**Hand-over after the visit to the music school**

The school teaches the Arabic oud and wants a student instrument: a fretless, pear-shaped lute with a rounded bowl, a wooden face with three oval soundholes and a short neck. Other schools have asked too, so plan on 300 a year.

**Fixed by what they already own**
- Open string length is 610 mm, and the neck meets the body 195 mm from the nut, as on the teachers' ouds.
- There are eleven strings: five pairs and a single bass. The sets they buy run from 0.6 to 1.1 mm and pull about 400 N in total at pitch, day and night.
- It must go into their hard cases, 930 x 440 x 240 mm inside.

**What they ask for**
- No more than 1,300 g, because students hold it for hours.
- At the nut, the neck is no wider than 46 mm.
- Strings stand no more than 3 mm above the fingerboard where neck meets body.
- Each string is tuned by hand with no more than 0.5 N m, and then stays put.
- The head end survives a 50 N push in any direction, as when it is leaned on in a crowded room.
- The face stands years of strokes from a long plectrum.
- It lives in classrooms at 35 to 65 % humidity.
- From the front row it should look like a shell-inlaid instrument.

**Cost**
Aim for a factory cost of 400 euros, strings included.

**Our shop**
We are a small woodworking shop that also cuts sheet plastic. We have ordinary cutters and drills but no special reamers. We stock common hardwoods, rosewood, spruce and plastic sheet, but no ebony, bone or shell.

---

## What 400 N does to a light wooden box

Each string pulls 400 / 11 = 36.4 N. Three places matter:

- **Bridge.** The strings leave it 9.5 mm above the face, so they tip it forward with 400 × 9.5 = 3.8 N m.
- **Body joint.** The pull acts about 20 mm above the middle of the neck's shoulder, which gives 8 N m.
- **Head joint.** It acts 11.3 mm above mid-depth, which gives 4.5 N m and opens the neck's back. The 50 N push adds to this.

With 610 and 195 mm fixed, the bridge's front edge lies 415 mm from the body joint. I leave 114 mm behind it, so the body is 529 mm long.

## Choosing the layout

| Question | Chosen | Alternative, and why it loses |
|---|---|---|
| Bowl | Half-round shell of bent ribs | Carved from solid: a 530 x 400 x 200 blank weighs about 27 kg, nearly all of it waste |
| Rib thickness | 2 mm | 3 mm: 0.30 m² of shell gains about 220 g, and 1,100 g becomes 1,320 |
| Head | Pegbox bent back | Straight on: 728 + 190 + 18 = 936 mm, too long for the case, and nothing presses the strings into the nut |
| Tuning | Tapered wooden pegs | Geared machines: eleven bought mechanisms per oud, against the cost aim |
| String pitch at the nut | 6.5 mm, nut 41 mm wide | 8 mm: the nut grows to 48.5 mm |

The body is 400 mm wide. A half-round section makes it 202 mm deep with the face, so one outline settles both case dimensions.

## A bowl from one rib profile

Nineteen full ribs and two half-width edge ribs share one profile of four tangent arcs. Each full rib spans 9° and is flat across, so it bends only one way. Its edges lie in planes through the bowl's axis and can be cut flat. Walnut and rosewood alternate.

Card tapes back the seams. A 2 mm rib edge is too narrow to carry the face, whose edge rebate is 4 mm wide. Spruce linings, 4 x 4 mm, widen the land to 6 mm.

## A face that moves but does not fold

The face is 2.2 mm spruce in two halves, with the grain along the strings. The bridge's glue area is about 3,500 mm². Shear is 400 / 3,500 = 0.11 MPa, and tipping adds about 0.23 MPa of peel at its edge.

Braces 62 and 140 mm from the tail stand either side of the bridge and take the tipping as a couple: 3.8 N m / 78 mm = 49 N each. The second brace is the worse, 381 mm long with the load spread over the bridge's 116 mm front. It sees 49 × (381 − 58) / 4 = 4.0 N m. Its 6 x 12 mm section then carries 27.5 MPa with no help from the face, and spruce breaks at around 65.

The other braces stand clear of the soundholes, except the fifth, which the main hole splits. Plywood rings, 2 mm thick, back the hole edges.

## Holding the neck and the head

The neck has a tapered dovetail, 26 mm long and 24 mm deep. It slides in from the front before the face goes on. Its flanks taper 1:12, so pressing it home draws the shoulder tight.

The pegbox could be glued straight onto the neck's slanted end, but that is an end-grain joint in tension. Instead its root block has a tongue, 12 mm wide and 50 mm long, through almost the neck's full depth. At its shallowest, 16.9 mm, the strings cause 4,500 / 571 = 8 MPa. The push adds up to 50 N × 210 mm = 10.5 N m and brings it to 26 MPa, against about 100 for maple.

## Eleven strings in one narrow pegbox

In a straight row of pegs 14 mm apart, a string to the last peg would sink only (12 − 4) / 170 × 14 = 0.7 mm per peg, which leaves little room over the windings before it. So the line of pegs has a low hump and then runs hollow, and each string goes straight to its own peg. I estimate 0.9 mm to the nearest windings, still to be tested. The price is a steep root: the box leaves the neck at 55°.

Pegs taper 1:25 and wedge in both cheeks. If dry air loosens one, the player pushes it in again. The thick bass asks most: 36.4 N × 4.4 mm = 0.16 N m. The two outer pegs have their string hole nearer the cheek, so their strings hardly draw them out of their seats.

## Pieces and how the shop makes them

| Pieces | Material | Process | What it asks of the shape |
|---|---|---|---|
| Ribs, linings, pegbox back | Walnut and rosewood; spruce; maple | Cut, bent hot on a form | Even thickness, gentle radii |
| Neck, end blocks, cheeks | Mahogany; cedar, spruce, maple; maple | Routed | Rounded inside corners, flat glue faces |
| Peg seats | – | Milled to size in each cheek | Dowels to line the cheeks up, as there is no reamer |
| Face | Spruce | Routed on a vacuum table | Halves under 200 mm wide, channels 0.5 mm deep |
| Braces | Spruce | Sawn, ends scooped | One section |
| Bridge, fingerboard, tip cap | Rosewood | Routed; bridge also drilled | No undercuts |
| Pegs | Rosewood | Turned, head hollowed, cross-drilled | One turned shape for all eleven |
| Nut | Acrylic | Milled, grooved with a slitting saw | One groove width per string |
| Rings, edge strips, arabesque | Acetate | Laser cut | Stock thickness, 0.2 mm of room beside inlays |
| Pickguard | Acetate | Routed | Pocket no narrower than the cutter |
| Tail cap | Walnut | Routed | Open to one side |
| Hole backings, bridge strip, seam tapes | Plywood; acrylic; card | Cut from sheet | Stock thickness |

Strings and two 5 mm beech dowels are bought.

## Order of assembly

1. Set the end blocks on a mould. Glue the middle rib, then work outwards.
2. Lift the bowl off. Add tapes, linings, tail cap and neck.
3. Join the face, inlay the rings, and glue on backings, braces and bridge. Glue it to the bowl.
4. Add edge strips, pickguard and arabesque.
5. Glue up the pegbox on its dowels and set its tongue into the neck. Add fingerboard and nut.
6. Sand, varnish, fit the pegs and string it.

## Check against the brief

| Target | Verdict |
|---|---|
| 610 mm string, joint at 195 mm | Met |
| Eleven strings, 400 N | To be tested: the second brace may carry 27.5 MPa day and night, so creep decides; the dovetail's strength under its lasting 8 N m is still to be calculated |
| Case 930 x 440 x 240 | Met: 841 x 400 x 216, string ties included |
| 1,300 g | Met: 1,100 g |
| Nut 46 mm | Met: 41 mm |
| String height 3 mm | To be tested: 2.5 to 2.6 mm as drawn, or 2.7 if a thin string rides high in its bridge hole, but the strings' pull also bends the neck forward and raises them |
| Tuning under 0.5 N m, then holding | To be tested: grip depends on how hard the player pushes the peg |
| 50 N push | To be tested: 26 MPa of bending in the tongue, but a sideways push also twists the glued joint by 50 N × 160 mm = 8 N m, and that stress must be worked out before release |
| Plectrum wear | A 1 mm pickguard covers the stroke; life to be tested |
| 35 to 65 % humidity | To be tested; varnish slows the change |
| Shell look | Met by shell-coloured acetate rings and arabesque |
| 400 euros, 300 a year | Not costed, and the shop's hours for 300 aren't added up yet; wooden pegs, rosewood, acrylic and acetate serve it |

These weak spots stay open:

- Players are used to a pegbox at 40 to 42°, and 55° will look steep. The school has yet to be asked.
- The face is cut to its final outline, with nothing left to trim at glue-up. It needs a small overhang, trimmed flush before the edge rebate is cut.
- The end blocks are round under flat ribs, so glue fills up to 0.15 mm at the seams. The blocks need flats to match the ribs, or a glue proven at that gap.
- The tapes stop 40 to 50 mm short of the blocks and must be lengthened to reach them, with the two outermost narrowed there to clear the linings.

design.py (build123d, millimetres) builds the pieces and their assembly, and ends with product, the parts list, where each made piece names the folder of its shop programs. Its other words: bodies: what moves as one, the first standing still; joins: how the copies of a body hold; joints: a tree, each at 0 in the pose drawn; holds_by: the pair that keeps a setting, or hand, or load; cables: drawn only; order: each copy with the way it comes from, and how far; show: about six seconds of the product at work; stands: false if it is held, hung or bolted down; comes_out: pulls right out; yearly: how many are made in a year; spec: the ratings, loads, sizes and flows of such a product; turn: leaves its place by turning.

FILE: design.py
"""Arabic oud, eleven strings. It is drawn lying on its back: X across, Y from tail to nut, Z out of the top's face."""
from functools import cache
from itertools import accumulate
from math import asin, atan2, degrees, hypot, radians, tan

from build123d import *

SCALE = 610

# Body. A curve is a chain of tangent arcs (radius, degrees to the left).
OUTLINE = [(380, 14), (136, 62), (296, 25), (530, 38)]
BODY_L = 529
TOP_T, INLAY_T, BINDING_T = 2.2, 0.5, 1
BINDING_W, LINE_W = 3, 1
RIB_T, RIB_ANGLE, RIB_START = 2, 9, 32  # the bowl is half round
SEAMS = 180 // RIB_ANGLE
TAPE_W, TAPE_T, TAPE_FROM, TAPE_TO = 7, 0.5, 105, 608
LINING_W, LINING_H, LINING_FROM, LINING_TO = 4, 4, 65, 655  # it carries the top past the binding's rebate
TAIL_BLOCK_RUN, TAIL_BLOCK_T, NECK_BLOCK_T, BLOCK_LAND = 64, 10, 40, 3
GLUE, INLAY_GAP = 0.1, 0.2  # room for glue on each side of a tenon and of an inlay

# Soundholes (half width, half height) and their rings (from, to, off the hole's edge)
MAIN_HOLE, MAIN_Y = (71, 36), 315.5
SMALL_HOLE, SMALL_X, SMALL_Y = (27.5, 15.5), 103, 218
RING_W, SHELL_BAND = 12.5, (3, 9)
INNER_BORDER, OUTER_BORDER = (0, SHELL_BAND[0] - INLAY_GAP), (SHELL_BAND[1] + INLAY_GAP, RING_W - INLAY_GAP)
BACKING, BACKING_T = (0.5, 17), 2  # under the top, so that a finger can't split a hole's edge

# Braces
BRACE_Y = [62, 140, 182, 258, MAIN_Y, 374, 432]  # the main hole splits the fifth
BRACE_W, BRACE_H, BRACE_END_H, SCOOP_L = 6, 12, 5, 40

# Pickguard, and one quarter of its arabesque: stems (start, middle, end) and leaves (root, one side, tip, other side)
GUARD, GUARD_Y, GUARD_T, SHELL_T, STEM_W = (83.5, 50), 172, 1, 0.5, 2
STEMS = [((0, 37.5), (3, 32.5), (7, 28)), ((7, 28), (16, 26), (24, 21)), ((24, 21), (37, 22.5), (43.5, 12)),
         ((43.5, 12), (51, 9), (55.5, 3.5)), ((55.5, 3.5), (57.5, 1.2), (60, 0)), ((7, 28), (7, 24), (5, 20)),
         ((5, 20), (12, 9), (27, 0)), ((0, 4), (13, 3), (25, 8)), ((24, 21), (25, 12), (27, 0)),
         ((27, 0), (35, 4), (43, 6)), ((43.5, 12), (42.5, 9), (43, 6)), ((0, 23), (2, 21), (5, 20))]
LEAVES = [((8, 21), (16, 19.5), (21, 12), (14, 16.5)), ((31, 17), (37, 14), (36, 4), (34, 11)),
          ((43, 6), (48, 4.5), (53, 0), (47, 2)), ((3, 4), (6, 7), (5, 12), (3.5, 8))]
BUD = ((0, 23), (2, 26), (0, 30), (-2, 26))

# Bridge
BRIDGE_Y, BRIDGE_L, BRIDGE_H = 114, 28, 12.5
BRIDGE_FRONT_W, BRIDGE_BACK_W, BRIDGE_FLARE_R, BRIDGE_END_LEAN = 116, 141, 70, 12
TIE_L, SKIRT_H, SKIRT_END_H, SKIRT_R = 11, 6, 2, 50
STRIP_W, STRIP_T = 3, 1
STRING_HOLE_D, STRING_H = 1.5, 9.5

# Neck
NUT_Y = BRIDGE_Y + SCALE
NECK_L = NUT_Y - BODY_L
NUT_W, JOINT_W = 41, 62
NECK_T_NUT, NECK_T_JOINT, HEEL_L = 17, 24, 10  # the heel is the collar too
DOVETAIL_L, DOVETAIL_W, DOVETAIL_FLARE, DOVETAIL_H, CORNER_R = 26, 20, 10, 24, 3.5
DOVETAIL_TAPER, DOVETAIL_ROOM = 1 / 12, 0.5  # the flanks wedge and draw the shoulder tight; tip and floor stay clear
TONGUE_L, TONGUE_W, TONGUE_END_H, TONGUE_R, SCARF = 50, 12, 18.5, 4, 45  # the tongue goes through to the neck's back
BOARD_T = 2
BOARD_END = [(-38, 404), (-6, 394.5), (25, 361)]
NUT_L, NUT_H, NUT_R, NUT_SEAT = 6, 3.5, 3, 4  # the strings leave under its overhanging back
GROOVE_H, GROOVE_PLAY = BOARD_T + 0.4, 0.1  # each groove is so much wider than its string
GROOVE_FALL, GROOVE_CURVE = 6, [(37, -4), (2.5, -70)]  # the floor leads a string down to its peg

# Pegbox: X from root to tip, Y out of its open face, Z along the pegs
BOX_CURVE = [(150, -13), (480, 15), (60, 25)]  # the line of the pegs; a low hump, then hollow, so that no string touches another's peg
BOX_ANGLE, BOX_LEAD = 55, 5  # its root slopes so much to the neck, and to its own X
BOX_L, BOX_W, BOX_TOE = 190, 40, 1.25
CHEEK_T, CHEEK_R = 7, 1.5
BEVEL_W, BEVEL_ANGLE, BEVEL_CURVE = 5, 30, [BOX_CURVE[0], (360, 20), BOX_CURVE[2]]  # the bevel lets the outer strings into the box, and runs out at the tip
CHEEK_FRONT, CHEEK_BACK, BACK_T = 11, -12.5, 2  # depths from the line of the pegs
ROOT_L, ROOT_FALL, TIP_L, BLOCK_SINK, BACK_FROM = 22, 76, 12, 7, 7
DOWEL_D, DOWEL_PLAY, DOWEL_SINK = 5, 0.05, 4  # a dowel through each block keeps the seats of both cheeks in line
ROOT_DOWEL_L, TIP_DOWEL_L = 40, 30
CAP_L, CAP_W, CAP_R = 18, 31, 2

# Pegs
PEGS, PEG_FIRST, PEG_PITCH = 11, 30, 14
PEG_D, PEG_TAPER, PEG_TIP = 7.2, 1 / 25, -21  # lute peg taper 1:25; the diameter is at the pegbox's middle
PEG_GRIP = 0.02  # a peg pushed half a millimetre past touching; the hand sets it tighter or easier
BEADS = [(12.5, 48, 52), (16.5, 51, 55), (15, 53, 58)]  # diameter, from, to
HEAD_D, HEAD_Z, HEAD_END, HEAD_R = 21, 54.5, 79, 6
HEAD_T, HOLLOW_R = 12, 45
OUTER_PEGS, OUTER_HOLE_Z, PEG_HOLE_Z = 2, 8.5, 4  # the outer strings wind up to the cheek, so they hardly pull along their pegs
PEG_WINDS, PEG_TORQUE = [3] + [5] * (PEGS - 1), 0.5  # turns of string on each peg, fewer of the thick bass; N m from the hand
PEG_TURNS = [-75, 45, -60, 70, 15, -15, -70, 60, 15, -20, 20]

# Strings, from the bass
COURSE_NUT, COURSE_BRIDGE, PAIR_NUT, PAIR_BRIDGE = 6.5, 18, 2.4, 3.6
GAUGES = [1.1, 0.9, 0.9, 0.8, 0.8, 0.7, 0.7, 0.7, 0.7, 0.6, 0.6]
STRING_PEG = [0, 2, 4, 6, 8, 10, 9, 7, 5, 3, 1]
STRING_PULL = 400  # newtons, from all strings at pitch


def knots(arcs):
    """Distances along a curve at which its arcs end."""
    return list(accumulate(radius * radians(abs(turn)) for radius, turn in arcs))


def station(arcs, run, left=0, heading=0):
    """The place at a distance along a curve and to the left of it, facing along it."""
    place = Rot(Z=heading)
    for k, (radius, turn) in enumerate(arcs):
        step = run if k == len(arcs) - 1 else min(run, radius * radians(abs(turn)))
        radius *= 1 if turn > 0 else -1
        place *= Pos(0, radius) * Rot(Z=degrees(step / radius)) * Pos(0, -radius)
        run -= step
    return place * Pos(0, left)


def rail(arcs, start, end, left=0, heading=0):
    runs = [start, *(k for k in knots(arcs)[:-1] if start < k < end), end]
    return [Edge.make_three_point_arc(*(station(arcs, run, left, heading).position for run in (a, (a + b) / 2, b))) for a, b in zip(runs, runs[1:])]


def band(arcs, start, end, right, left, heading=0):
    """A strip that follows a curve."""
    with BuildSketch(mode=Mode.PRIVATE) as strip:
        with BuildLine():
            for side in (right, left):
                add(rail(arcs, start, end, side, heading))
            for run in (start, end):
                Line(*(station(arcs, run, side, heading).position for side in (right, left)))
        make_face()
    return strip.sketch


def run_at(y, inset=0):
    """Distance along the body's outline to a height above the tail."""
    low, high = 0, knots(OUTLINE)[-1] + 20
    while high - low > 1e-7:
        mid = (low + high) / 2
        low, high = (mid, high) if station(OUTLINE, mid, inset).position.Y < y else (low, mid)
    return low


def half_width(y, inset=0):
    return station(OUTLINE, run_at(y, inset), inset).position.X


def neck_half(y):
    return (JOINT_W + (NUT_W - JOINT_W) * (y - BODY_L) / NECK_L) / 2


def box_place(run, height=0):
    return station(BOX_CURVE, run, height, BOX_LEAD)


def box_band(start, end, back=CHEEK_BACK, front=CHEEK_FRONT):
    return band(BOX_CURVE, start, end, back, front, BOX_LEAD)


def box_side(end):
    """The pegbox's side, from the neck's slanted end."""
    with BuildSketch(mode=Mode.PRIVATE) as side:
        add(box_band(-1, end))
        split(bisect_by=Plane(TONGUE * Rot(Z=-SCARF) * Rot(Y=90)))
    return side.sketch


def cheek_place(side):
    """The outer face of a cheek, on the treble (1) or the bass side (-1)."""
    return Pos(Z=side * BOX_W / 2) * Rot(Y=side * BOX_TOE)


def peg_place(k):
    """Even pegs have their heads on the bass side."""
    return Pos(box_place(PEG_FIRST + k * PEG_PITCH).position) * Rot(Y=0 if k % 2 else 180)


def hole_z(k):
    return OUTER_HOLE_Z if k < OUTER_PEGS else PEG_HOLE_Z


def groove_place(run, height=0):
    return Location(Plane.YZ) * Pos(0, GROOVE_H) * station(GROOVE_CURVE, run, height, -GROOVE_FALL)


def peg_r(z):
    return (PEG_D + z * PEG_TAPER) / 2


def string_xs(course, pair):
    return [-2.5 * course, *((c - 2.5) * course + side * pair / 2 for c in range(1, 6) for side in (-1, 1))]


def oval(hole, grow=0, mode=Mode.ADD):
    Ellipse(hole[0] + grow, hole[1] + grow, mode=mode)


RIB_END = run_at(BODY_L)
TAIL_FLAT = station(OUTLINE, RIB_START, RIB_T).position
TONGUE = box_place(0, CHEEK_FRONT) * Rot(Z=BOX_ANGLE)
ROOT_DOWEL, TIP_DOWEL = (Pos(box_place(run, -DOWEL_SINK).position) for run in (ROOT_L / 2, BOX_L - TIP_L / 2))
NUT_XS = [x - PAIR_NUT / 4 for x in string_xs(COURSE_NUT, PAIR_NUT)]  # both outer strings lie as far from the edge


def make_rib(above=RIB_ANGLE / 2, below=RIB_ANGLE / 2):
    """Both edges are planed flat, in planes through the bowl's axis."""
    with BuildPart() as rib:
        extrude(band(OUTLINE, RIB_START, RIB_END, 0, RIB_T), amount=20, both=True)
        split(bisect_by=Plane(Rot(Y=-above)), keep=Keep.BOTTOM)
        split(bisect_by=Plane(Rot(Y=below)), keep=Keep.TOP)
    return rib.part


def make_treble_rib():
    return make_rib(above=0)


def make_bass_rib():
    return make_rib(below=0)


def make_tape():  # flat across; the paper is pressed into the seam's shallow angle
    with BuildPart() as tape:
        extrude(band(OUTLINE, TAPE_FROM, TAPE_TO, RIB_T, RIB_T + TAPE_T), amount=TAPE_W / 2, both=True)
    return tape.part


def make_lining():
    with BuildPart() as lining:
        extrude(band(OUTLINE, LINING_FROM, LINING_TO, RIB_T, RIB_T + LINING_W), amount=LINING_H / 2, both=True)
    return lining.part


def make_tail_cap():  # let in tight and flush between the rib tips
    run = OUTLINE[0][0] * asin(TAIL_FLAT.X / OUTLINE[0][0])
    rim = station(OUTLINE, run).position
    with BuildPart() as cap:
        with BuildSketch():
            with BuildLine():
                add(rail(OUTLINE, 0, run))
                Polyline(rim, TAIL_FLAT, (0, TAIL_FLAT.Y), (0, 0))
            make_face()
        revolve(axis=Axis.Y, revolution_arc=180)
    return cap.part


def make_tail_block():
    rim, back = station(OUTLINE, TAIL_BLOCK_RUN, RIB_T).position, TAIL_FLAT.Y + TAIL_BLOCK_T
    with BuildPart() as block:
        with BuildSketch():
            with BuildLine():
                add(rail(OUTLINE, RIB_START, TAIL_BLOCK_RUN, RIB_T))
                Polyline(rim, (rim.X, back), (0, back), (0, TAIL_FLAT.Y), TAIL_FLAT)
            make_face()
        revolve(axis=Axis.Y, revolution_arc=180)
    return block.part


def dovetail(depth=0, room=0):
    """The tenon on the neck at a depth under the top, with its shoulder along Y = 0."""
    half, length = DOVETAIL_W / 2 - depth * DOVETAIL_TAPER, DOVETAIL_L + room
    tip = half + length * tan(radians(DOVETAIL_FLARE))
    with BuildSketch(Plane.XY.offset(-depth), mode=Mode.PRIVATE) as tenon:
        Polygon((-2 * half, 0), (-half, 0), (-tip, -length), (tip, -length), (half, 0), (2 * half, 0), (2 * half, 1), (-2 * half, 1), align=None)
        fillet(tenon.vertices().filter_by(lambda v: abs(v.X) < 1.9 * half), CORNER_R + room)
    return tenon.sketch


def make_neck_block():
    foot = BODY_L - NECK_BLOCK_T
    runs = run_at(foot + BLOCK_LAND, RIB_T), run_at(BODY_L, RIB_T)
    rim, top = (station(OUTLINE, run, RIB_T).position for run in runs)
    with BuildPart() as block:
        with BuildSketch():
            with BuildLine():
                add(rail(OUTLINE, *runs, RIB_T))
                Polyline(rim, (rim.X, foot), (0, foot), (0, top.Y), top)
            make_face()
        revolve(axis=Axis.Y, revolution_arc=180)
        loft([Pos(0, BODY_L) * dovetail(depth, DOVETAIL_ROOM) for depth in (0, DOVETAIL_H + DOVETAIL_ROOM)], ruled=True, mode=Mode.SUBTRACT)
    return block.part


def make_treble_top():
    end = station(OUTLINE, RIB_END).position
    with BuildPart() as top:
        with BuildSketch():
            with BuildLine():
                add(rail(OUTLINE, 0, RIB_END))
                Polyline(end, (0, end.Y), (0, 0))
            make_face()
        extrude(amount=-TOP_T)
        for grow, depth in ((0, TOP_T), (RING_W, INLAY_T)):
            with BuildSketch():
                with Locations((0, MAIN_Y)):
                    oval(MAIN_HOLE, grow)
                with Locations((SMALL_X, SMALL_Y)):
                    oval(SMALL_HOLE, grow)
            extrude(amount=-depth, mode=Mode.SUBTRACT)
        extrude(band(OUTLINE, -1, RIB_END + 10, -1, BINDING_W + LINE_W), amount=BINDING_T, dir=(0, 0, -1), mode=Mode.SUBTRACT)
    return top.part


def make_bass_top():
    return mirror(make_treble_top(), Plane.YZ)


def edge_strip(outer, inner):
    with BuildPart() as strip:
        with BuildSketch():
            add(band(OUTLINE, 0, RIB_END + 10, outer, inner))
            split(bisect_by=Plane.XZ.offset(-BODY_L))
        extrude(amount=BINDING_T / 2, both=True)
    return strip.part


def make_binding():
    return edge_strip(0, BINDING_W)


def make_edge_line():
    return edge_strip(BINDING_W, BINDING_W + LINE_W)


def make_ring(hole, between, thickness=INLAY_T):
    with BuildPart() as ring:
        with BuildSketch():
            oval(hole, between[1])
            oval(hole, between[0], Mode.SUBTRACT)
        extrude(amount=-thickness)
    return ring.part


def brace_ends(k, side=1):
    """The X of a brace's left and right end, each on its lower and its upper face."""
    wall = [side * half_width(BRACE_Y[k] + face * BRACE_W / 2, RIB_T + LINING_W) for face in (-1, 1)]
    other = [side * (MAIN_HOLE[0] + BACKING[1] + 3 * GLUE)] * 2 if BRACE_Y[k] == MAIN_Y else [-x for x in wall]
    return sorted([wall, other])


def make_brace(k, side=1):
    left, right = brace_ends(k, side)
    with BuildPart() as brace:
        with BuildSketch():
            Polygon((left[0], -BRACE_W / 2), (right[0], -BRACE_W / 2), (right[1], BRACE_W / 2), (left[1], BRACE_W / 2), align=None)
        extrude(amount=-BRACE_H)
        for end, way in ((min(left), 1), (max(right), -1)):
            with BuildSketch(Plane.XZ):
                with BuildLine():
                    scoop = TangentArc((end, -BRACE_END_H), (end + way * SCOOP_L, -BRACE_H), tangent=(way, 0))
                    Polyline(scoop @ 1, (end, -BRACE_H), scoop @ 0)
                make_face()
            extrude(amount=BRACE_W, both=True, mode=Mode.SUBTRACT)
    return brace.part


@cache
def arabesque(width):
    flips = [(1, 1), (-1, 1), (-1, -1), (1, -1)]
    stems, leaves = ([[(x * a, y * b) for x, y in row] for row in rows for a, b in flips] for rows in (STEMS, LEAVES))
    leaves += [[(x, y * b) for x, y in BUD] for b in (1, -1)]
    with BuildSketch(mode=Mode.PRIVATE) as pattern:
        for root, one, tip, other in leaves:
            with BuildLine():
                ThreePointArc(root, one, tip)
                ThreePointArc(root, other, tip)
            make_face()
            stems += [(root, one, tip), (root, other, tip)]
        add([SlotArc(Edge.make_three_point_arc(*stem), width, mode=Mode.PRIVATE) for stem in stems])
    face = pattern.face()
    return Face(face.outer_wire(), [eye for eye in face.inner_wires() if Face(eye).area > 3])


def make_arabesque():
    with BuildPart() as inlay:
        extrude(arabesque(STEM_W), amount=SHELL_T, dir=(0, 0, -1))
    return inlay.part


def make_pickguard():
    with BuildPart() as guard:
        with BuildSketch():
            oval(GUARD)
        extrude(amount=-GUARD_T)
        extrude(arabesque(STEM_W + 2 * INLAY_GAP), amount=SHELL_T, dir=(0, 0, -1), mode=Mode.SUBTRACT)
    return guard.part


def bridge_plan(z):
    """The bridge's ends are hollow arcs that lean inward."""
    lean = z * tan(radians(BRIDGE_END_LEAN))
    front, back = BRIDGE_FRONT_W / 2 - lean, BRIDGE_BACK_W / 2 - lean
    with BuildSketch(Plane.XY.offset(z), mode=Mode.PRIVATE) as plan:
        with BuildLine():
            Line((-front, 0), (front, 0))
            RadiusArc((front, 0), (back, -BRIDGE_L), -BRIDGE_FLARE_R)
            Line((back, -BRIDGE_L), (-back, -BRIDGE_L))
            RadiusArc((-back, -BRIDGE_L), (-front, 0), -BRIDGE_FLARE_R)
        make_face()
    return plan.sketch


def make_bridge():
    with BuildPart() as bridge:
        loft([bridge_plan(0), bridge_plan(BRIDGE_H)], ruled=True)
        with BuildSketch(Plane.YZ):
            with BuildLine():
                skirt = RadiusArc((-BRIDGE_L, SKIRT_END_H), (-TIE_L, SKIRT_H), -SKIRT_R)
                Polyline(skirt @ 1, (-TIE_L, BRIDGE_H), (-BRIDGE_L, BRIDGE_H), skirt @ 0)
            make_face()
            with Locations((0, BRIDGE_H)):
                Rectangle(2 * STRIP_W, 2 * STRIP_T)
        extrude(amount=BRIDGE_BACK_W, both=True, mode=Mode.SUBTRACT)
        with BuildSketch(Plane.XZ):
            with Locations([(x, STRING_H) for x in string_xs(COURSE_BRIDGE, PAIR_BRIDGE)]):
                Circle(STRING_HOLE_D / 2)
        extrude(amount=TIE_L, mode=Mode.SUBTRACT)
    return bridge.part


def make_bridge_strip():
    with BuildPart() as strip:
        Box(BRIDGE_FRONT_W - 2 * BRIDGE_H * tan(radians(BRIDGE_END_LEAN)), STRIP_W, STRIP_T, align=(Align.CENTER, Align.MAX, Align.MAX))
    return strip.part


def tongue_slot():
    with BuildSketch(mode=Mode.PRIVATE) as slot:
        with Locations((0, NECK_L + NUT_SEAT)):
            RectangleRounded(TONGUE_W + 2 * GLUE, 2 * (TONGUE_L + GLUE), TONGUE_R + GLUE)
    return slot.sketch


def make_neck(slotted=True):
    end = NECK_L + NUT_SEAT
    with BuildPart() as neck:
        for y, depth in ((0, TOP_T + JOINT_W / 2), (HEEL_L, NECK_T_JOINT), (end, NECK_T_NUT)):
            half = neck_half(BODY_L + y)
            with BuildSketch(Plane.XZ.offset(-y)):
                with Locations((0, -TOP_T)):
                    Ellipse(half, depth - TOP_T)
                    split(bisect_by=Plane.XZ.offset(TOP_T))
                    Rectangle(2 * half, TOP_T, align=(Align.CENTER, Align.MIN))
        loft(ruled=True)
        split(bisect_by=Plane(Pos(0, end) * Rot(X=90 - SCARF)))
        loft([Pos(Z=-TOP_T) * dovetail(depth) for depth in (0, DOVETAIL_H)], ruled=True)
        if slotted:
            extrude(tongue_slot(), amount=NECK_T_JOINT, dir=(0, 0, -1), mode=Mode.SUBTRACT)
    return neck.part


def make_fingerboard():
    with BuildPart() as board:
        with BuildSketch():
            Polygon(*((side * neck_half(y), y) for side, y in ((-1, MAIN_Y), (1, MAIN_Y), (1, NUT_Y), (-1, NUT_Y))), align=None)
            with BuildLine():
                curve = ThreePointArc(*BOARD_END)
                Polyline(curve @ 1, (BOARD_END[2][0], SMALL_Y), (-JOINT_W, SMALL_Y), (-JOINT_W, BOARD_END[0][1]), curve @ 0)
            make_face(mode=Mode.SUBTRACT)
            with Locations((0, MAIN_Y)):
                oval(MAIN_HOLE, RING_W, Mode.SUBTRACT)
        extrude(amount=BOARD_T)
    return board.part


def make_nut():
    with BuildPart() as nut:
        Box(NUT_W, NUT_L, NUT_H, align=(Align.CENTER, Align.MIN, Align.MIN))
        fillet(nut.edges().group_by(Axis.Z)[-1].sort_by(Axis.Y)[-1], NUT_R)
        groove = Plane.YZ * Pos(0, GROOVE_H) * band(GROOVE_CURVE, -1, knots(GROOVE_CURVE)[-1] + 1, 0, NUT_H, -GROOVE_FALL)
        for x, gauge in zip(NUT_XS, GAUGES):
            extrude(Pos(x, 0) * groove, amount=(gauge + GROOVE_PLAY) / 2, both=True, mode=Mode.SUBTRACT)
    return nut.part


def make_cheek(side):
    """A flat board; its edges, seats and dowel holes lie along the pegs."""
    box = cheek_place(side).inverse()
    with BuildPart() as cheek:
        extrude(box * box_side(BOX_L), amount=BOX_W, both=True)
        with Locations((0, 0, -side * CHEEK_T / 2)):
            Box(3 * BOX_L, BOX_L, CHEEK_T, mode=Mode.INTERSECT)
        front = Wire(rail(BOX_CURVE, 0, BOX_L, CHEEK_FRONT, BOX_LEAD)).moved(box * Pos(Z=side * BOX_W / 3))
        fillet(cheek.faces().sort_by(Axis((0, 0, 0), (0, 0, side)))[-1].edges().filter_by(lambda e: front.distance_to(e @ 0.5) < CHEEK_T), CHEEK_R)
        slope = tan(radians(BEVEL_ANGLE))
        with BuildSketch(station(BEVEL_CURVE, -CHEEK_T, CHEEK_FRONT, BOX_LEAD) * Pos(Z=-side * CHEEK_T) * Location(Plane.YZ)):
            Polygon((-(BEVEL_W + 1) / slope, -side), (1, -side), (1, side * (BEVEL_W + slope)), align=None)
        sweep(path=Wire(rail(BEVEL_CURVE, -CHEEK_T, BOX_L + CHEEK_T, CHEEK_FRONT, BOX_LEAD)), mode=Mode.SUBTRACT)
        with Locations([box * peg_place(k) for k in range(PEGS)]):  # milled to size in place of a taper reamer through the glued box
            Cone(peg_r(-BOX_W) - PEG_GRIP / 2, peg_r(BOX_W) - PEG_GRIP / 2, 2 * BOX_W, mode=Mode.SUBTRACT)
        dowel_holes(box * ROOT_DOWEL, box * TIP_DOWEL)
    return cheek.part

def dowel_holes(*places):
    with Locations(*places):
        Cylinder(DOWEL_D / 2, 2 * BOX_W, mode=Mode.SUBTRACT)


def make_dowel(length):
    with BuildPart() as dowel:
        Cylinder((DOWEL_D - DOWEL_PLAY) / 2, length)
    return dowel.part


def between_cheeks(profile, inset, box=Pos()):
    extrude(box * profile, amount=BOX_W, both=True)
    for side in (1, -1):
        split(bisect_by=Plane(box * cheek_place(side)).offset(-side * inset), keep=Keep.BOTTOM if side > 0 else Keep.TOP)


def make_pegbox_back():
    with BuildPart() as back:
        between_cheeks(box_band(BACK_FROM, BOX_L, CHEEK_BACK - BACK_T, CHEEK_BACK), 0)
    return back.part


def make_root_block():
    """The grain runs along the tongue, X, which is as deep as the neck and so bridges the side that the strings pull open."""
    with BuildPart() as block:
        between_cheeks(box_side(ROOT_L), CHEEK_T, TONGUE.inverse())
        split(bisect_by=Plane(Rot(Z=-ROOT_FALL) * Rot(X=90)))
        heel = block.vertices().sort_by(Axis.X)[0].center()
        throat = (TONGUE.inverse() * box_place(BACK_FROM, CHEEK_BACK)).position
        with BuildSketch() as tongue:
            Polygon((0, 0), (-TONGUE_L, 0), (-TONGUE_L, -TONGUE_END_H), (heel.X, heel.Y), (throat.X, throat.Y), align=None)
            fillet(tongue.vertices().sort_by_distance(heel)[0], CORNER_R)
        extrude(amount=TONGUE_W / 2, both=True)
        fillet(block.edges().filter_by(Axis.Y).group_by(Axis.X)[0], TONGUE_R)
        dowel_holes(TONGUE.inverse() * ROOT_DOWEL)
    return block.part


def make_tip_block():
    with BuildPart() as block:
        between_cheeks(box_band(BOX_L - TIP_L, BOX_L, front=CHEEK_FRONT - BLOCK_SINK), CHEEK_T)
        dowel_holes(TIP_DOWEL)
    return block.part


def make_tip_cap():
    with BuildPart() as cap:
        Box(CAP_L, CHEEK_FRONT - CHEEK_BACK + BACK_T, CAP_W, align=(Align.MIN, Align.MAX, Align.CENTER))
        fillet(cap.faces().sort_by(Axis.X)[-1].edges(), CAP_R)
    return cap.part


def peg_profile():
    with BuildSketch(mode=Mode.PRIVATE) as profile:
        Polygon((0, PEG_TIP), (peg_r(PEG_TIP), PEG_TIP), (peg_r(HEAD_Z), HEAD_Z), (0, HEAD_Z), align=None)
        chamfer(profile.vertices().group_by(Axis.Y)[0].sort_by(Axis.X)[-1], 0.5)
        for d, start, end in BEADS:
            with Locations((0, (start + end) / 2)):
                SlotOverall(d, end - start)
        with Locations((0, (HEAD_Z + HEAD_END) / 2)):
            RectangleRounded(HEAD_D, HEAD_END - HEAD_Z, HEAD_R)
        split(bisect_by=Plane.YZ)
    return profile.sketch


def make_peg(hole=PEG_HOLE_Z):
    with BuildPart() as peg:
        revolve(Plane.XZ * peg_profile(), Axis.Z)
        with BuildSketch(Plane.YZ):
            with Locations([(side * (HEAD_T / 2 + HOLLOW_R), HEAD_END) for side in (1, -1)]):
                Circle(HOLLOW_R)
        extrude(amount=HEAD_D, both=True, mode=Mode.SUBTRACT)
        with Locations(Pos(Z=hole) * Rot(Y=90)):
            Cylinder(STRING_HOLE_D / 2, HEAD_D, mode=Mode.SUBTRACT)
    return peg.part


UP = Rot(X=90)
BOWL = UP * Pos(Z=-TOP_T)
PEGBOX = UP * Pos(0, NUT_Y + NUT_SEAT) * Location(Plane.YZ) * TONGUE.inverse()


def world(place, *point):
    return list((place * Pos(*point)).position)


def string_lead(i):
    """A string's points along its groove, and round its peg from the cheek's side to the hole. Between them it is straight."""
    r, k, (_, turn), (radius, _) = GAUGES[i] / 2, STRING_PEG[i], *GROOVE_CURVE
    nut, peg, bend = UP * Pos(NUT_XS[i], NUT_Y), PEGBOX * Pos(peg_place(k).position), knots(GROOVE_CURVE)[0]
    drum, side, quarters = peg_r(hole_z(k) + 2 * r * PEG_WINDS[k]), 1 if k % 2 else -1, 4 * PEG_WINDS[k]
    span = peg.position - (nut * groove_place(bend, -radius)).position
    fall = degrees(atan2(span.Y, span.Z) - asin((drum - radius) / hypot(span.Y, span.Z)))
    wrap = radius * radians(fall - GROOVE_FALL + turn)
    groove = [world(nut * groove_place(run), 0, r, 0) for run in (0, bend, bend + wrap / 2, bend + wrap)]
    coil = [world(peg * Rot(Z=BOX_ANGLE + BOX_LEAD - fall - 90 * q), 0, drum + r, side * (hole_z(k) + (quarters - q) * r / 2)) for q in range(quarters + 1)]
    return groove, [*coil, world(peg, 0, 0, side * hole_z(k))]


def string_loads(i):
    """A string pulls its peg toward the nut, and presses on the nut where it bends."""
    groove, coil = string_lead(i)
    pull = (Vector(groove[-1]) - Vector(coil[0])).normalized()
    forces = [(PEG_COPIES[STRING_PEG[i]], coil[0], pull), ("Nut-1", groove[2], Vector(0, 0, -1) - pull)]
    return [{"on": copy, "at": at, "way": list(force.normalized()), "newtons": force.length * STRING_PULL / len(GAUGES)} for copy, at, force in forces]


def string_route(i):
    """From the loose end at the bridge, round the tie block and over the nut to its peg."""
    x, r, k = string_xs(COURSE_BRIDGE, PAIR_BRIDGE)[i], GAUGES[i] / 2, STRING_PEG[i]
    back, top = BRIDGE_Y - TIE_L, BRIDGE_H + r
    tie = [(x + 7, back - 7, SKIRT_H), (x + 2 * r, back - r, top), (x + 2 * r, BRIDGE_Y + r, top), (x, BRIDGE_Y + r, STRING_H - 2 * r),
           (x - r, BRIDGE_Y + r, top), (x, back - r, top), (x, back, STRING_H), (x, BRIDGE_Y + 2, STRING_H)]
    groove, coil = string_lead(i)
    points = [world(UP, *p) for p in tie] + groove + coil
    spans = [Vector(b) - Vector(a) for a, b in zip(points, points[1:])]
    headings = [spans[0], *(a * a.length + b * b.length for a, b in zip(spans, spans[1:])), spans[-1]]
    return [[f"peg {k + 1}" if p is points[-1] else "oud", p, list(heading.normalized())] for p, heading in zip(points, headings)]


def glued(one, *others):
    return [[one, other, "glue"] for other in others]


def put(side, *copies, travel=60):
    return {"put": list(copies), "from": list(side), "travel": travel}


def way(place, *direction):
    return list((place * Pos(*direction)).position - place.position)


RIBS = ["Treble rib-1", *(f"{'Rosewood' if k % 2 else 'Walnut'} rib-{(k + 1) // 2}" for k in range(1, SEAMS)), "Bass rib-1"]
BRACES = [f"{name} brace-1" for name in ("First", "Second", "Third", "Fourth", "Fifth treble", "Fifth bass", "Sixth", "Seventh")]
TOPS, CHEEKS = ["Treble top-1", "Bass top-1"], ["Treble cheek-1", "Bass cheek-1"]
PEG_COPIES = [f"Outer peg-{k + 1}" if k < OUTER_PEGS else f"Peg-{k + 1 - OUTER_PEGS}" for k in range(PEGS)]
DOWELS = {"Root dowel": ROOT_DOWEL_L, "Tip dowel": TIP_DOWEL_L}
BANDS = ["outer border", "shell ring", "inner border"]
FRONT, BEHIND = (0, -1, 0), (0, 1, 0)
BLACK, WHITE, SHELL = "#0c0c0d plastic", "#f2efe4 plastic", "#b9e2d6 plastic"
PIECES = [
    ("Walnut rib", "walnut", "walnut"), ("Rosewood rib", "rosewood", "rosewood"), ("Treble rib", "walnut", "walnut"), ("Bass rib", "walnut", "walnut"),
    ("Seam tape", "card", "brown card"), ("Neck block", "cedar", "#c49a6c cedar"), ("Tail block", "spruce", "spruce"), ("Tail cap", "walnut", "walnut"),
    *((top[:-2], "spruce", "#cd7a22 spruce") for top in TOPS), *((brace[:-2], "spruce", "spruce") for brace in BRACES), ("Lining", "spruce", "spruce"),
    ("Binding", "acetate", BLACK), ("Edge line", "acetate", WHITE), ("Pickguard", "acetate", BLACK),
    *((f"{hole} {ring}", "acetate", SHELL if "shell" in ring else BLACK) for hole in ("Main", "Small") for ring in BANDS),
    ("Arabesque", "acetate", SHELL),
    *((name, "rosewood", "#101011 varnish") for name in ("Bridge", "Peg", "Outer peg")), ("Fingerboard", "rosewood", "#2a2423 rosewood"),
    ("Nut", "acrylic", WHITE), ("Bridge strip", "acrylic", WHITE),
    ("Main backing", "plywood", "#2a1c10 plywood"), ("Small backing", "plywood", "#2a1c10 plywood"),
    ("Neck", "mahogany", "mahogany"), ("Tip cap", "rosewood", "#20100a rosewood"),
    *((name, "maple", "#e08a3c maple") for name in ("Treble cheek", "Bass cheek", "Pegbox back", "Root block", "Tip block")),
]

if __name__ == "__main__":
    rib, tape, lining, binding, line = make_rib(), make_tape(), make_lining(), make_binding(), make_edge_line()
    outer_peg, peg = make_peg(OUTER_HOLE_Z), make_peg()
    small_inner, small_shell, small_outer = (make_ring(SMALL_HOLE, between) for between in (INNER_BORDER, SHELL_BAND, OUTER_BORDER))
    small_backing = make_ring(SMALL_HOLE, BACKING, BACKING_T)
    main, smalls = UP * Pos(0, MAIN_Y), [UP * Pos(side * SMALL_X, SMALL_Y) for side in (-1, 1)]
    both_sides = [UP * Pos(Z=-BINDING_T / 2) * Rot(Y=turn) for turn in (0, 180)]
    assembly = Compound(children=[
        BOWL * make_neck_block(),  # Neck block-1
        BOWL * make_tail_block(),  # Tail block-1
        BOWL * make_tail_cap(),  # Tail cap-1
        BOWL * make_treble_rib(),  # Treble rib-1
        *[BOWL * Rot(Y=k * RIB_ANGLE) * rib for k in range(1, SEAMS, 2)],  # Rosewood rib
        *[BOWL * Rot(Y=k * RIB_ANGLE) * rib for k in range(2, SEAMS, 2)],  # Walnut rib
        BOWL * Rot(Y=180) * make_bass_rib(),  # Bass rib-1
        *[BOWL * Rot(Y=(k + 0.5) * RIB_ANGLE) * tape for k in range(SEAMS)],  # Seam tape
        *[BOWL * Pos(Z=-LINING_H / 2) * Rot(Y=turn) * lining for turn in (0, 180)],  # Lining
        UP * make_treble_top(),  # Treble top-1
        UP * make_bass_top(),  # Bass top-1
        BOWL * Pos(0, BRACE_Y[0]) * make_brace(0),  # First brace-1
        BOWL * Pos(0, BRACE_Y[1]) * make_brace(1),  # Second brace-1
        BOWL * Pos(0, BRACE_Y[2]) * make_brace(2),  # Third brace-1
        BOWL * Pos(0, BRACE_Y[3]) * make_brace(3),  # Fourth brace-1
        BOWL * Pos(0, BRACE_Y[4]) * make_brace(4),  # Fifth treble brace-1
        BOWL * Pos(0, BRACE_Y[4]) * make_brace(4, -1),  # Fifth bass brace-1
        BOWL * Pos(0, BRACE_Y[5]) * make_brace(5),  # Sixth brace-1
        BOWL * Pos(0, BRACE_Y[6]) * make_brace(6),  # Seventh brace-1
        *[place * binding for place in both_sides],  # Binding
        *[place * line for place in both_sides],  # Edge line
        main * make_ring(MAIN_HOLE, INNER_BORDER),  # Main inner border-1
        main * make_ring(MAIN_HOLE, SHELL_BAND),  # Main shell ring-1
        main * make_ring(MAIN_HOLE, OUTER_BORDER),  # Main outer border-1
        *[place * small_inner for place in smalls],  # Small inner border
        *[place * small_shell for place in smalls],  # Small shell ring
        *[place * small_outer for place in smalls],  # Small outer border
        main * Pos(Z=-TOP_T) * make_ring(MAIN_HOLE, BACKING, BACKING_T),  # Main backing-1
        *[place * Pos(Z=-TOP_T) * small_backing for place in smalls],  # Small backing
        UP * Pos(0, GUARD_Y, GUARD_T) * make_pickguard(),  # Pickguard-1
        UP * Pos(0, GUARD_Y, GUARD_T) * make_arabesque(),  # Arabesque-1
        UP * Pos(0, BRIDGE_Y) * make_bridge(),  # Bridge-1
        UP * Pos(0, BRIDGE_Y, BRIDGE_H) * make_bridge_strip(),  # Bridge strip-1
        UP * Pos(0, BODY_L) * make_neck(),  # Neck-1
        UP * make_fingerboard(),  # Fingerboard-1
        UP * Pos(0, NUT_Y) * make_nut(),  # Nut-1
        PEGBOX * TONGUE * make_root_block(),  # Root block-1
        PEGBOX * make_tip_block(),  # Tip block-1
        PEGBOX * cheek_place(1) * make_cheek(1),  # Treble cheek-1
        PEGBOX * cheek_place(-1) * make_cheek(-1),  # Bass cheek-1
        PEGBOX * ROOT_DOWEL * make_dowel(ROOT_DOWEL_L),  # Root dowel-1
        PEGBOX * TIP_DOWEL * make_dowel(TIP_DOWEL_L),  # Tip dowel-1
        PEGBOX * make_pegbox_back(),  # Pegbox back-1
        PEGBOX * box_place(BOX_L, CHEEK_FRONT) * make_tip_cap(),  # Tip cap-1
        *[PEGBOX * peg_place(k) * Rot(Z=PEG_TURNS[k]) * outer_peg for k in range(OUTER_PEGS)],  # Outer peg
        *[PEGBOX * peg_place(k) * Rot(Z=PEG_TURNS[k]) * peg for k in range(OUTER_PEGS, PEGS)],  # Peg
    ])

product = {
    "name": "Oud",
    "yearly": 300,
    "pieces": {**{name: {"folder": name.lower().replace(" ", "_"), "material": material, "finish": finish} for name, material, finish in PIECES},
               **{name: {"bought": f"beech dowel {DOWEL_D} x {length}", "material": "beech", "finish": "beech"} for name, length in DOWELS.items()}},
    "bodies": {"oud": ["Neck-1"], **{f"peg {k + 1}": [copy] for k, copy in enumerate(PEG_COPIES)}},
    "joins": [
        *glued("Neck block-1", *RIBS, "Neck-1", *TOPS), *glued("Tail block-1", *RIBS, "Tail cap-1", *TOPS),
        *([a, b, "glue"] for a, b in zip(RIBS, RIBS[1:])),
        *(join for k in range(SEAMS) for join in glued(f"Seam tape-{k + 1}", *RIBS[k:k + 2])),
        *glued(TOPS[0], TOPS[1], RIBS[0], "Binding-1", "Edge line-1", "Small backing-2", *(f"Small {ring}-2" for ring in BANDS)),
        *glued(TOPS[1], RIBS[-1], "Binding-2", "Edge line-2", "Small backing-1", *(f"Small {ring}-1" for ring in BANDS)),
        *(join for top in TOPS for join in glued(top, "Tail cap-1", "Neck-1", "Bridge-1", "Pickguard-1", "Fingerboard-1", "Main backing-1", *(f"Main {ring}-1" for ring in BANDS))),
        *glued("Lining-1", RIBS[0], TOPS[0]), *glued("Lining-2", RIBS[-1], TOPS[1]),
        *(join for k, other in enumerate(("bass", "treble")) for brace in BRACES if other not in brace for join in glued(brace, TOPS[k], f"Lining-{k + 1}")),
        *glued("Pickguard-1", "Arabesque-1"), *glued("Bridge-1", "Bridge strip-1"), *glued("Neck-1", "Fingerboard-1", "Nut-1", "Root block-1", *CHEEKS),
        *(join for cheek in CHEEKS for join in glued(cheek, "Root block-1", "Tip block-1", "Pegbox back-1", "Tip cap-1")),
        *glued("Pegbox back-1", "Root block-1", "Tip block-1"), *glued("Tip cap-1", "Tip block-1", "Pegbox back-1"),
        *glued("Root dowel-1", "Root block-1", *CHEEKS), *glued("Tip dowel-1", "Tip block-1", *CHEEKS),
        *glued("Root block-1", "Fingerboard-1", "Nut-1"), *glued("Nut-1", "Fingerboard-1"),
    ],
    "joints": [{"name": f"tune {k + 1}", "type": "turn-slide", "on": "oud", "moves": f"peg {k + 1}", "at": world(PEGBOX * peg_place(k), 0, 0, 0),
                "axis": way(PEGBOX * peg_place(k), 0, 0, 1), "range": {"slide": [0, BOX_W + 5], "turn": [-360 * PEG_WINDS[k], 360 * PEG_WINDS[k]]}, "comes_out": True,
                "holds_by": [PEG_COPIES[k], CHEEKS[1 - k % 2]]} for k in range(PEGS)],  # it wedges in both cheeks
    "cables": [{"d": d, "finish": "#ece6d6 plastic", "through": string_route(i)} for i, d in enumerate(GAUGES)],
    "order": [
        {"put": ["Neck block-1", "Tail block-1"]},  # on a mould, which comes out before the tapes go in
        *(put(way(BOWL * Rot(Y=k * RIB_ANGLE), 1, 0, 0), RIBS[k], travel=220) for k in sorted(range(SEAMS + 1), key=lambda k: abs(k - SEAMS / 2))),
        *(put(FRONT, f"Seam tape-{k + 1}", travel=220) for k in sorted(range(SEAMS), key=lambda k: abs(k + 0.5 - SEAMS / 2))),
        put(FRONT, "Lining-1", "Lining-2"), put((0, 0, -1), "Tail cap-1"), put(FRONT, "Neck-1"),
        {"group": "top", "steps": [
            {"put": [TOPS[0]]}, put((-1, 0, 0), TOPS[1]),
            *(put(FRONT, f"Main {ring}-1", f"Small {ring}-1", f"Small {ring}-2") for ring in BANDS),
            put(BEHIND, "Main backing-1", "Small backing-1", "Small backing-2"), put(BEHIND, *BRACES), put(FRONT, "Bridge-1"), put(FRONT, "Bridge strip-1")]},
        put(FRONT, "@top"),
        *(put(FRONT, copy) for copy in ("Edge line-1", "Edge line-2", "Binding-1", "Binding-2", "Pickguard-1", "Arabesque-1")),
        {"group": "pegbox", "steps": [
            {"put": [CHEEKS[0]]}, put((-1, 0, 0), "Root dowel-1", "Tip dowel-1"), put((-1, 0, 0), "Root block-1", "Tip block-1"), put((-1, 0, 0), CHEEKS[1]),
            put(way(PEGBOX, 0, -1, 0), "Pegbox back-1"), put(way(PEGBOX * box_place(BOX_L), 1, 0, 0), "Tip cap-1")]},
        put((0, 0, 1), "@pegbox"), put(FRONT, "Fingerboard-1"), put(FRONT, "Nut-1"),
        *(put((side, 0, 0), *PEG_COPIES[first::2]) for first, side in enumerate((-1, 1))),
    ],
    "show": [{"move": {f"tune {k + 1}.turn": slack * turn for k in range(first, PEGS, 2)}, "seconds": 1.5} for turn in (180, 0) for first, slack in enumerate((-1, 1))],
    "stands": False,
    "spec": {"size": [400, 215, 841], "grams": 1100,
             "loads": [{"on": "Bridge-1", "newtons": STRING_PULL, "way": [0, 0, 1], "at": world(UP, 0, BRIDGE_Y, STRING_H)},
                       {"joint": "tune 1", "newton_metres": PEG_TORQUE}, *(load for i in range(len(GAUGES)) for load in string_loads(i))]},
}
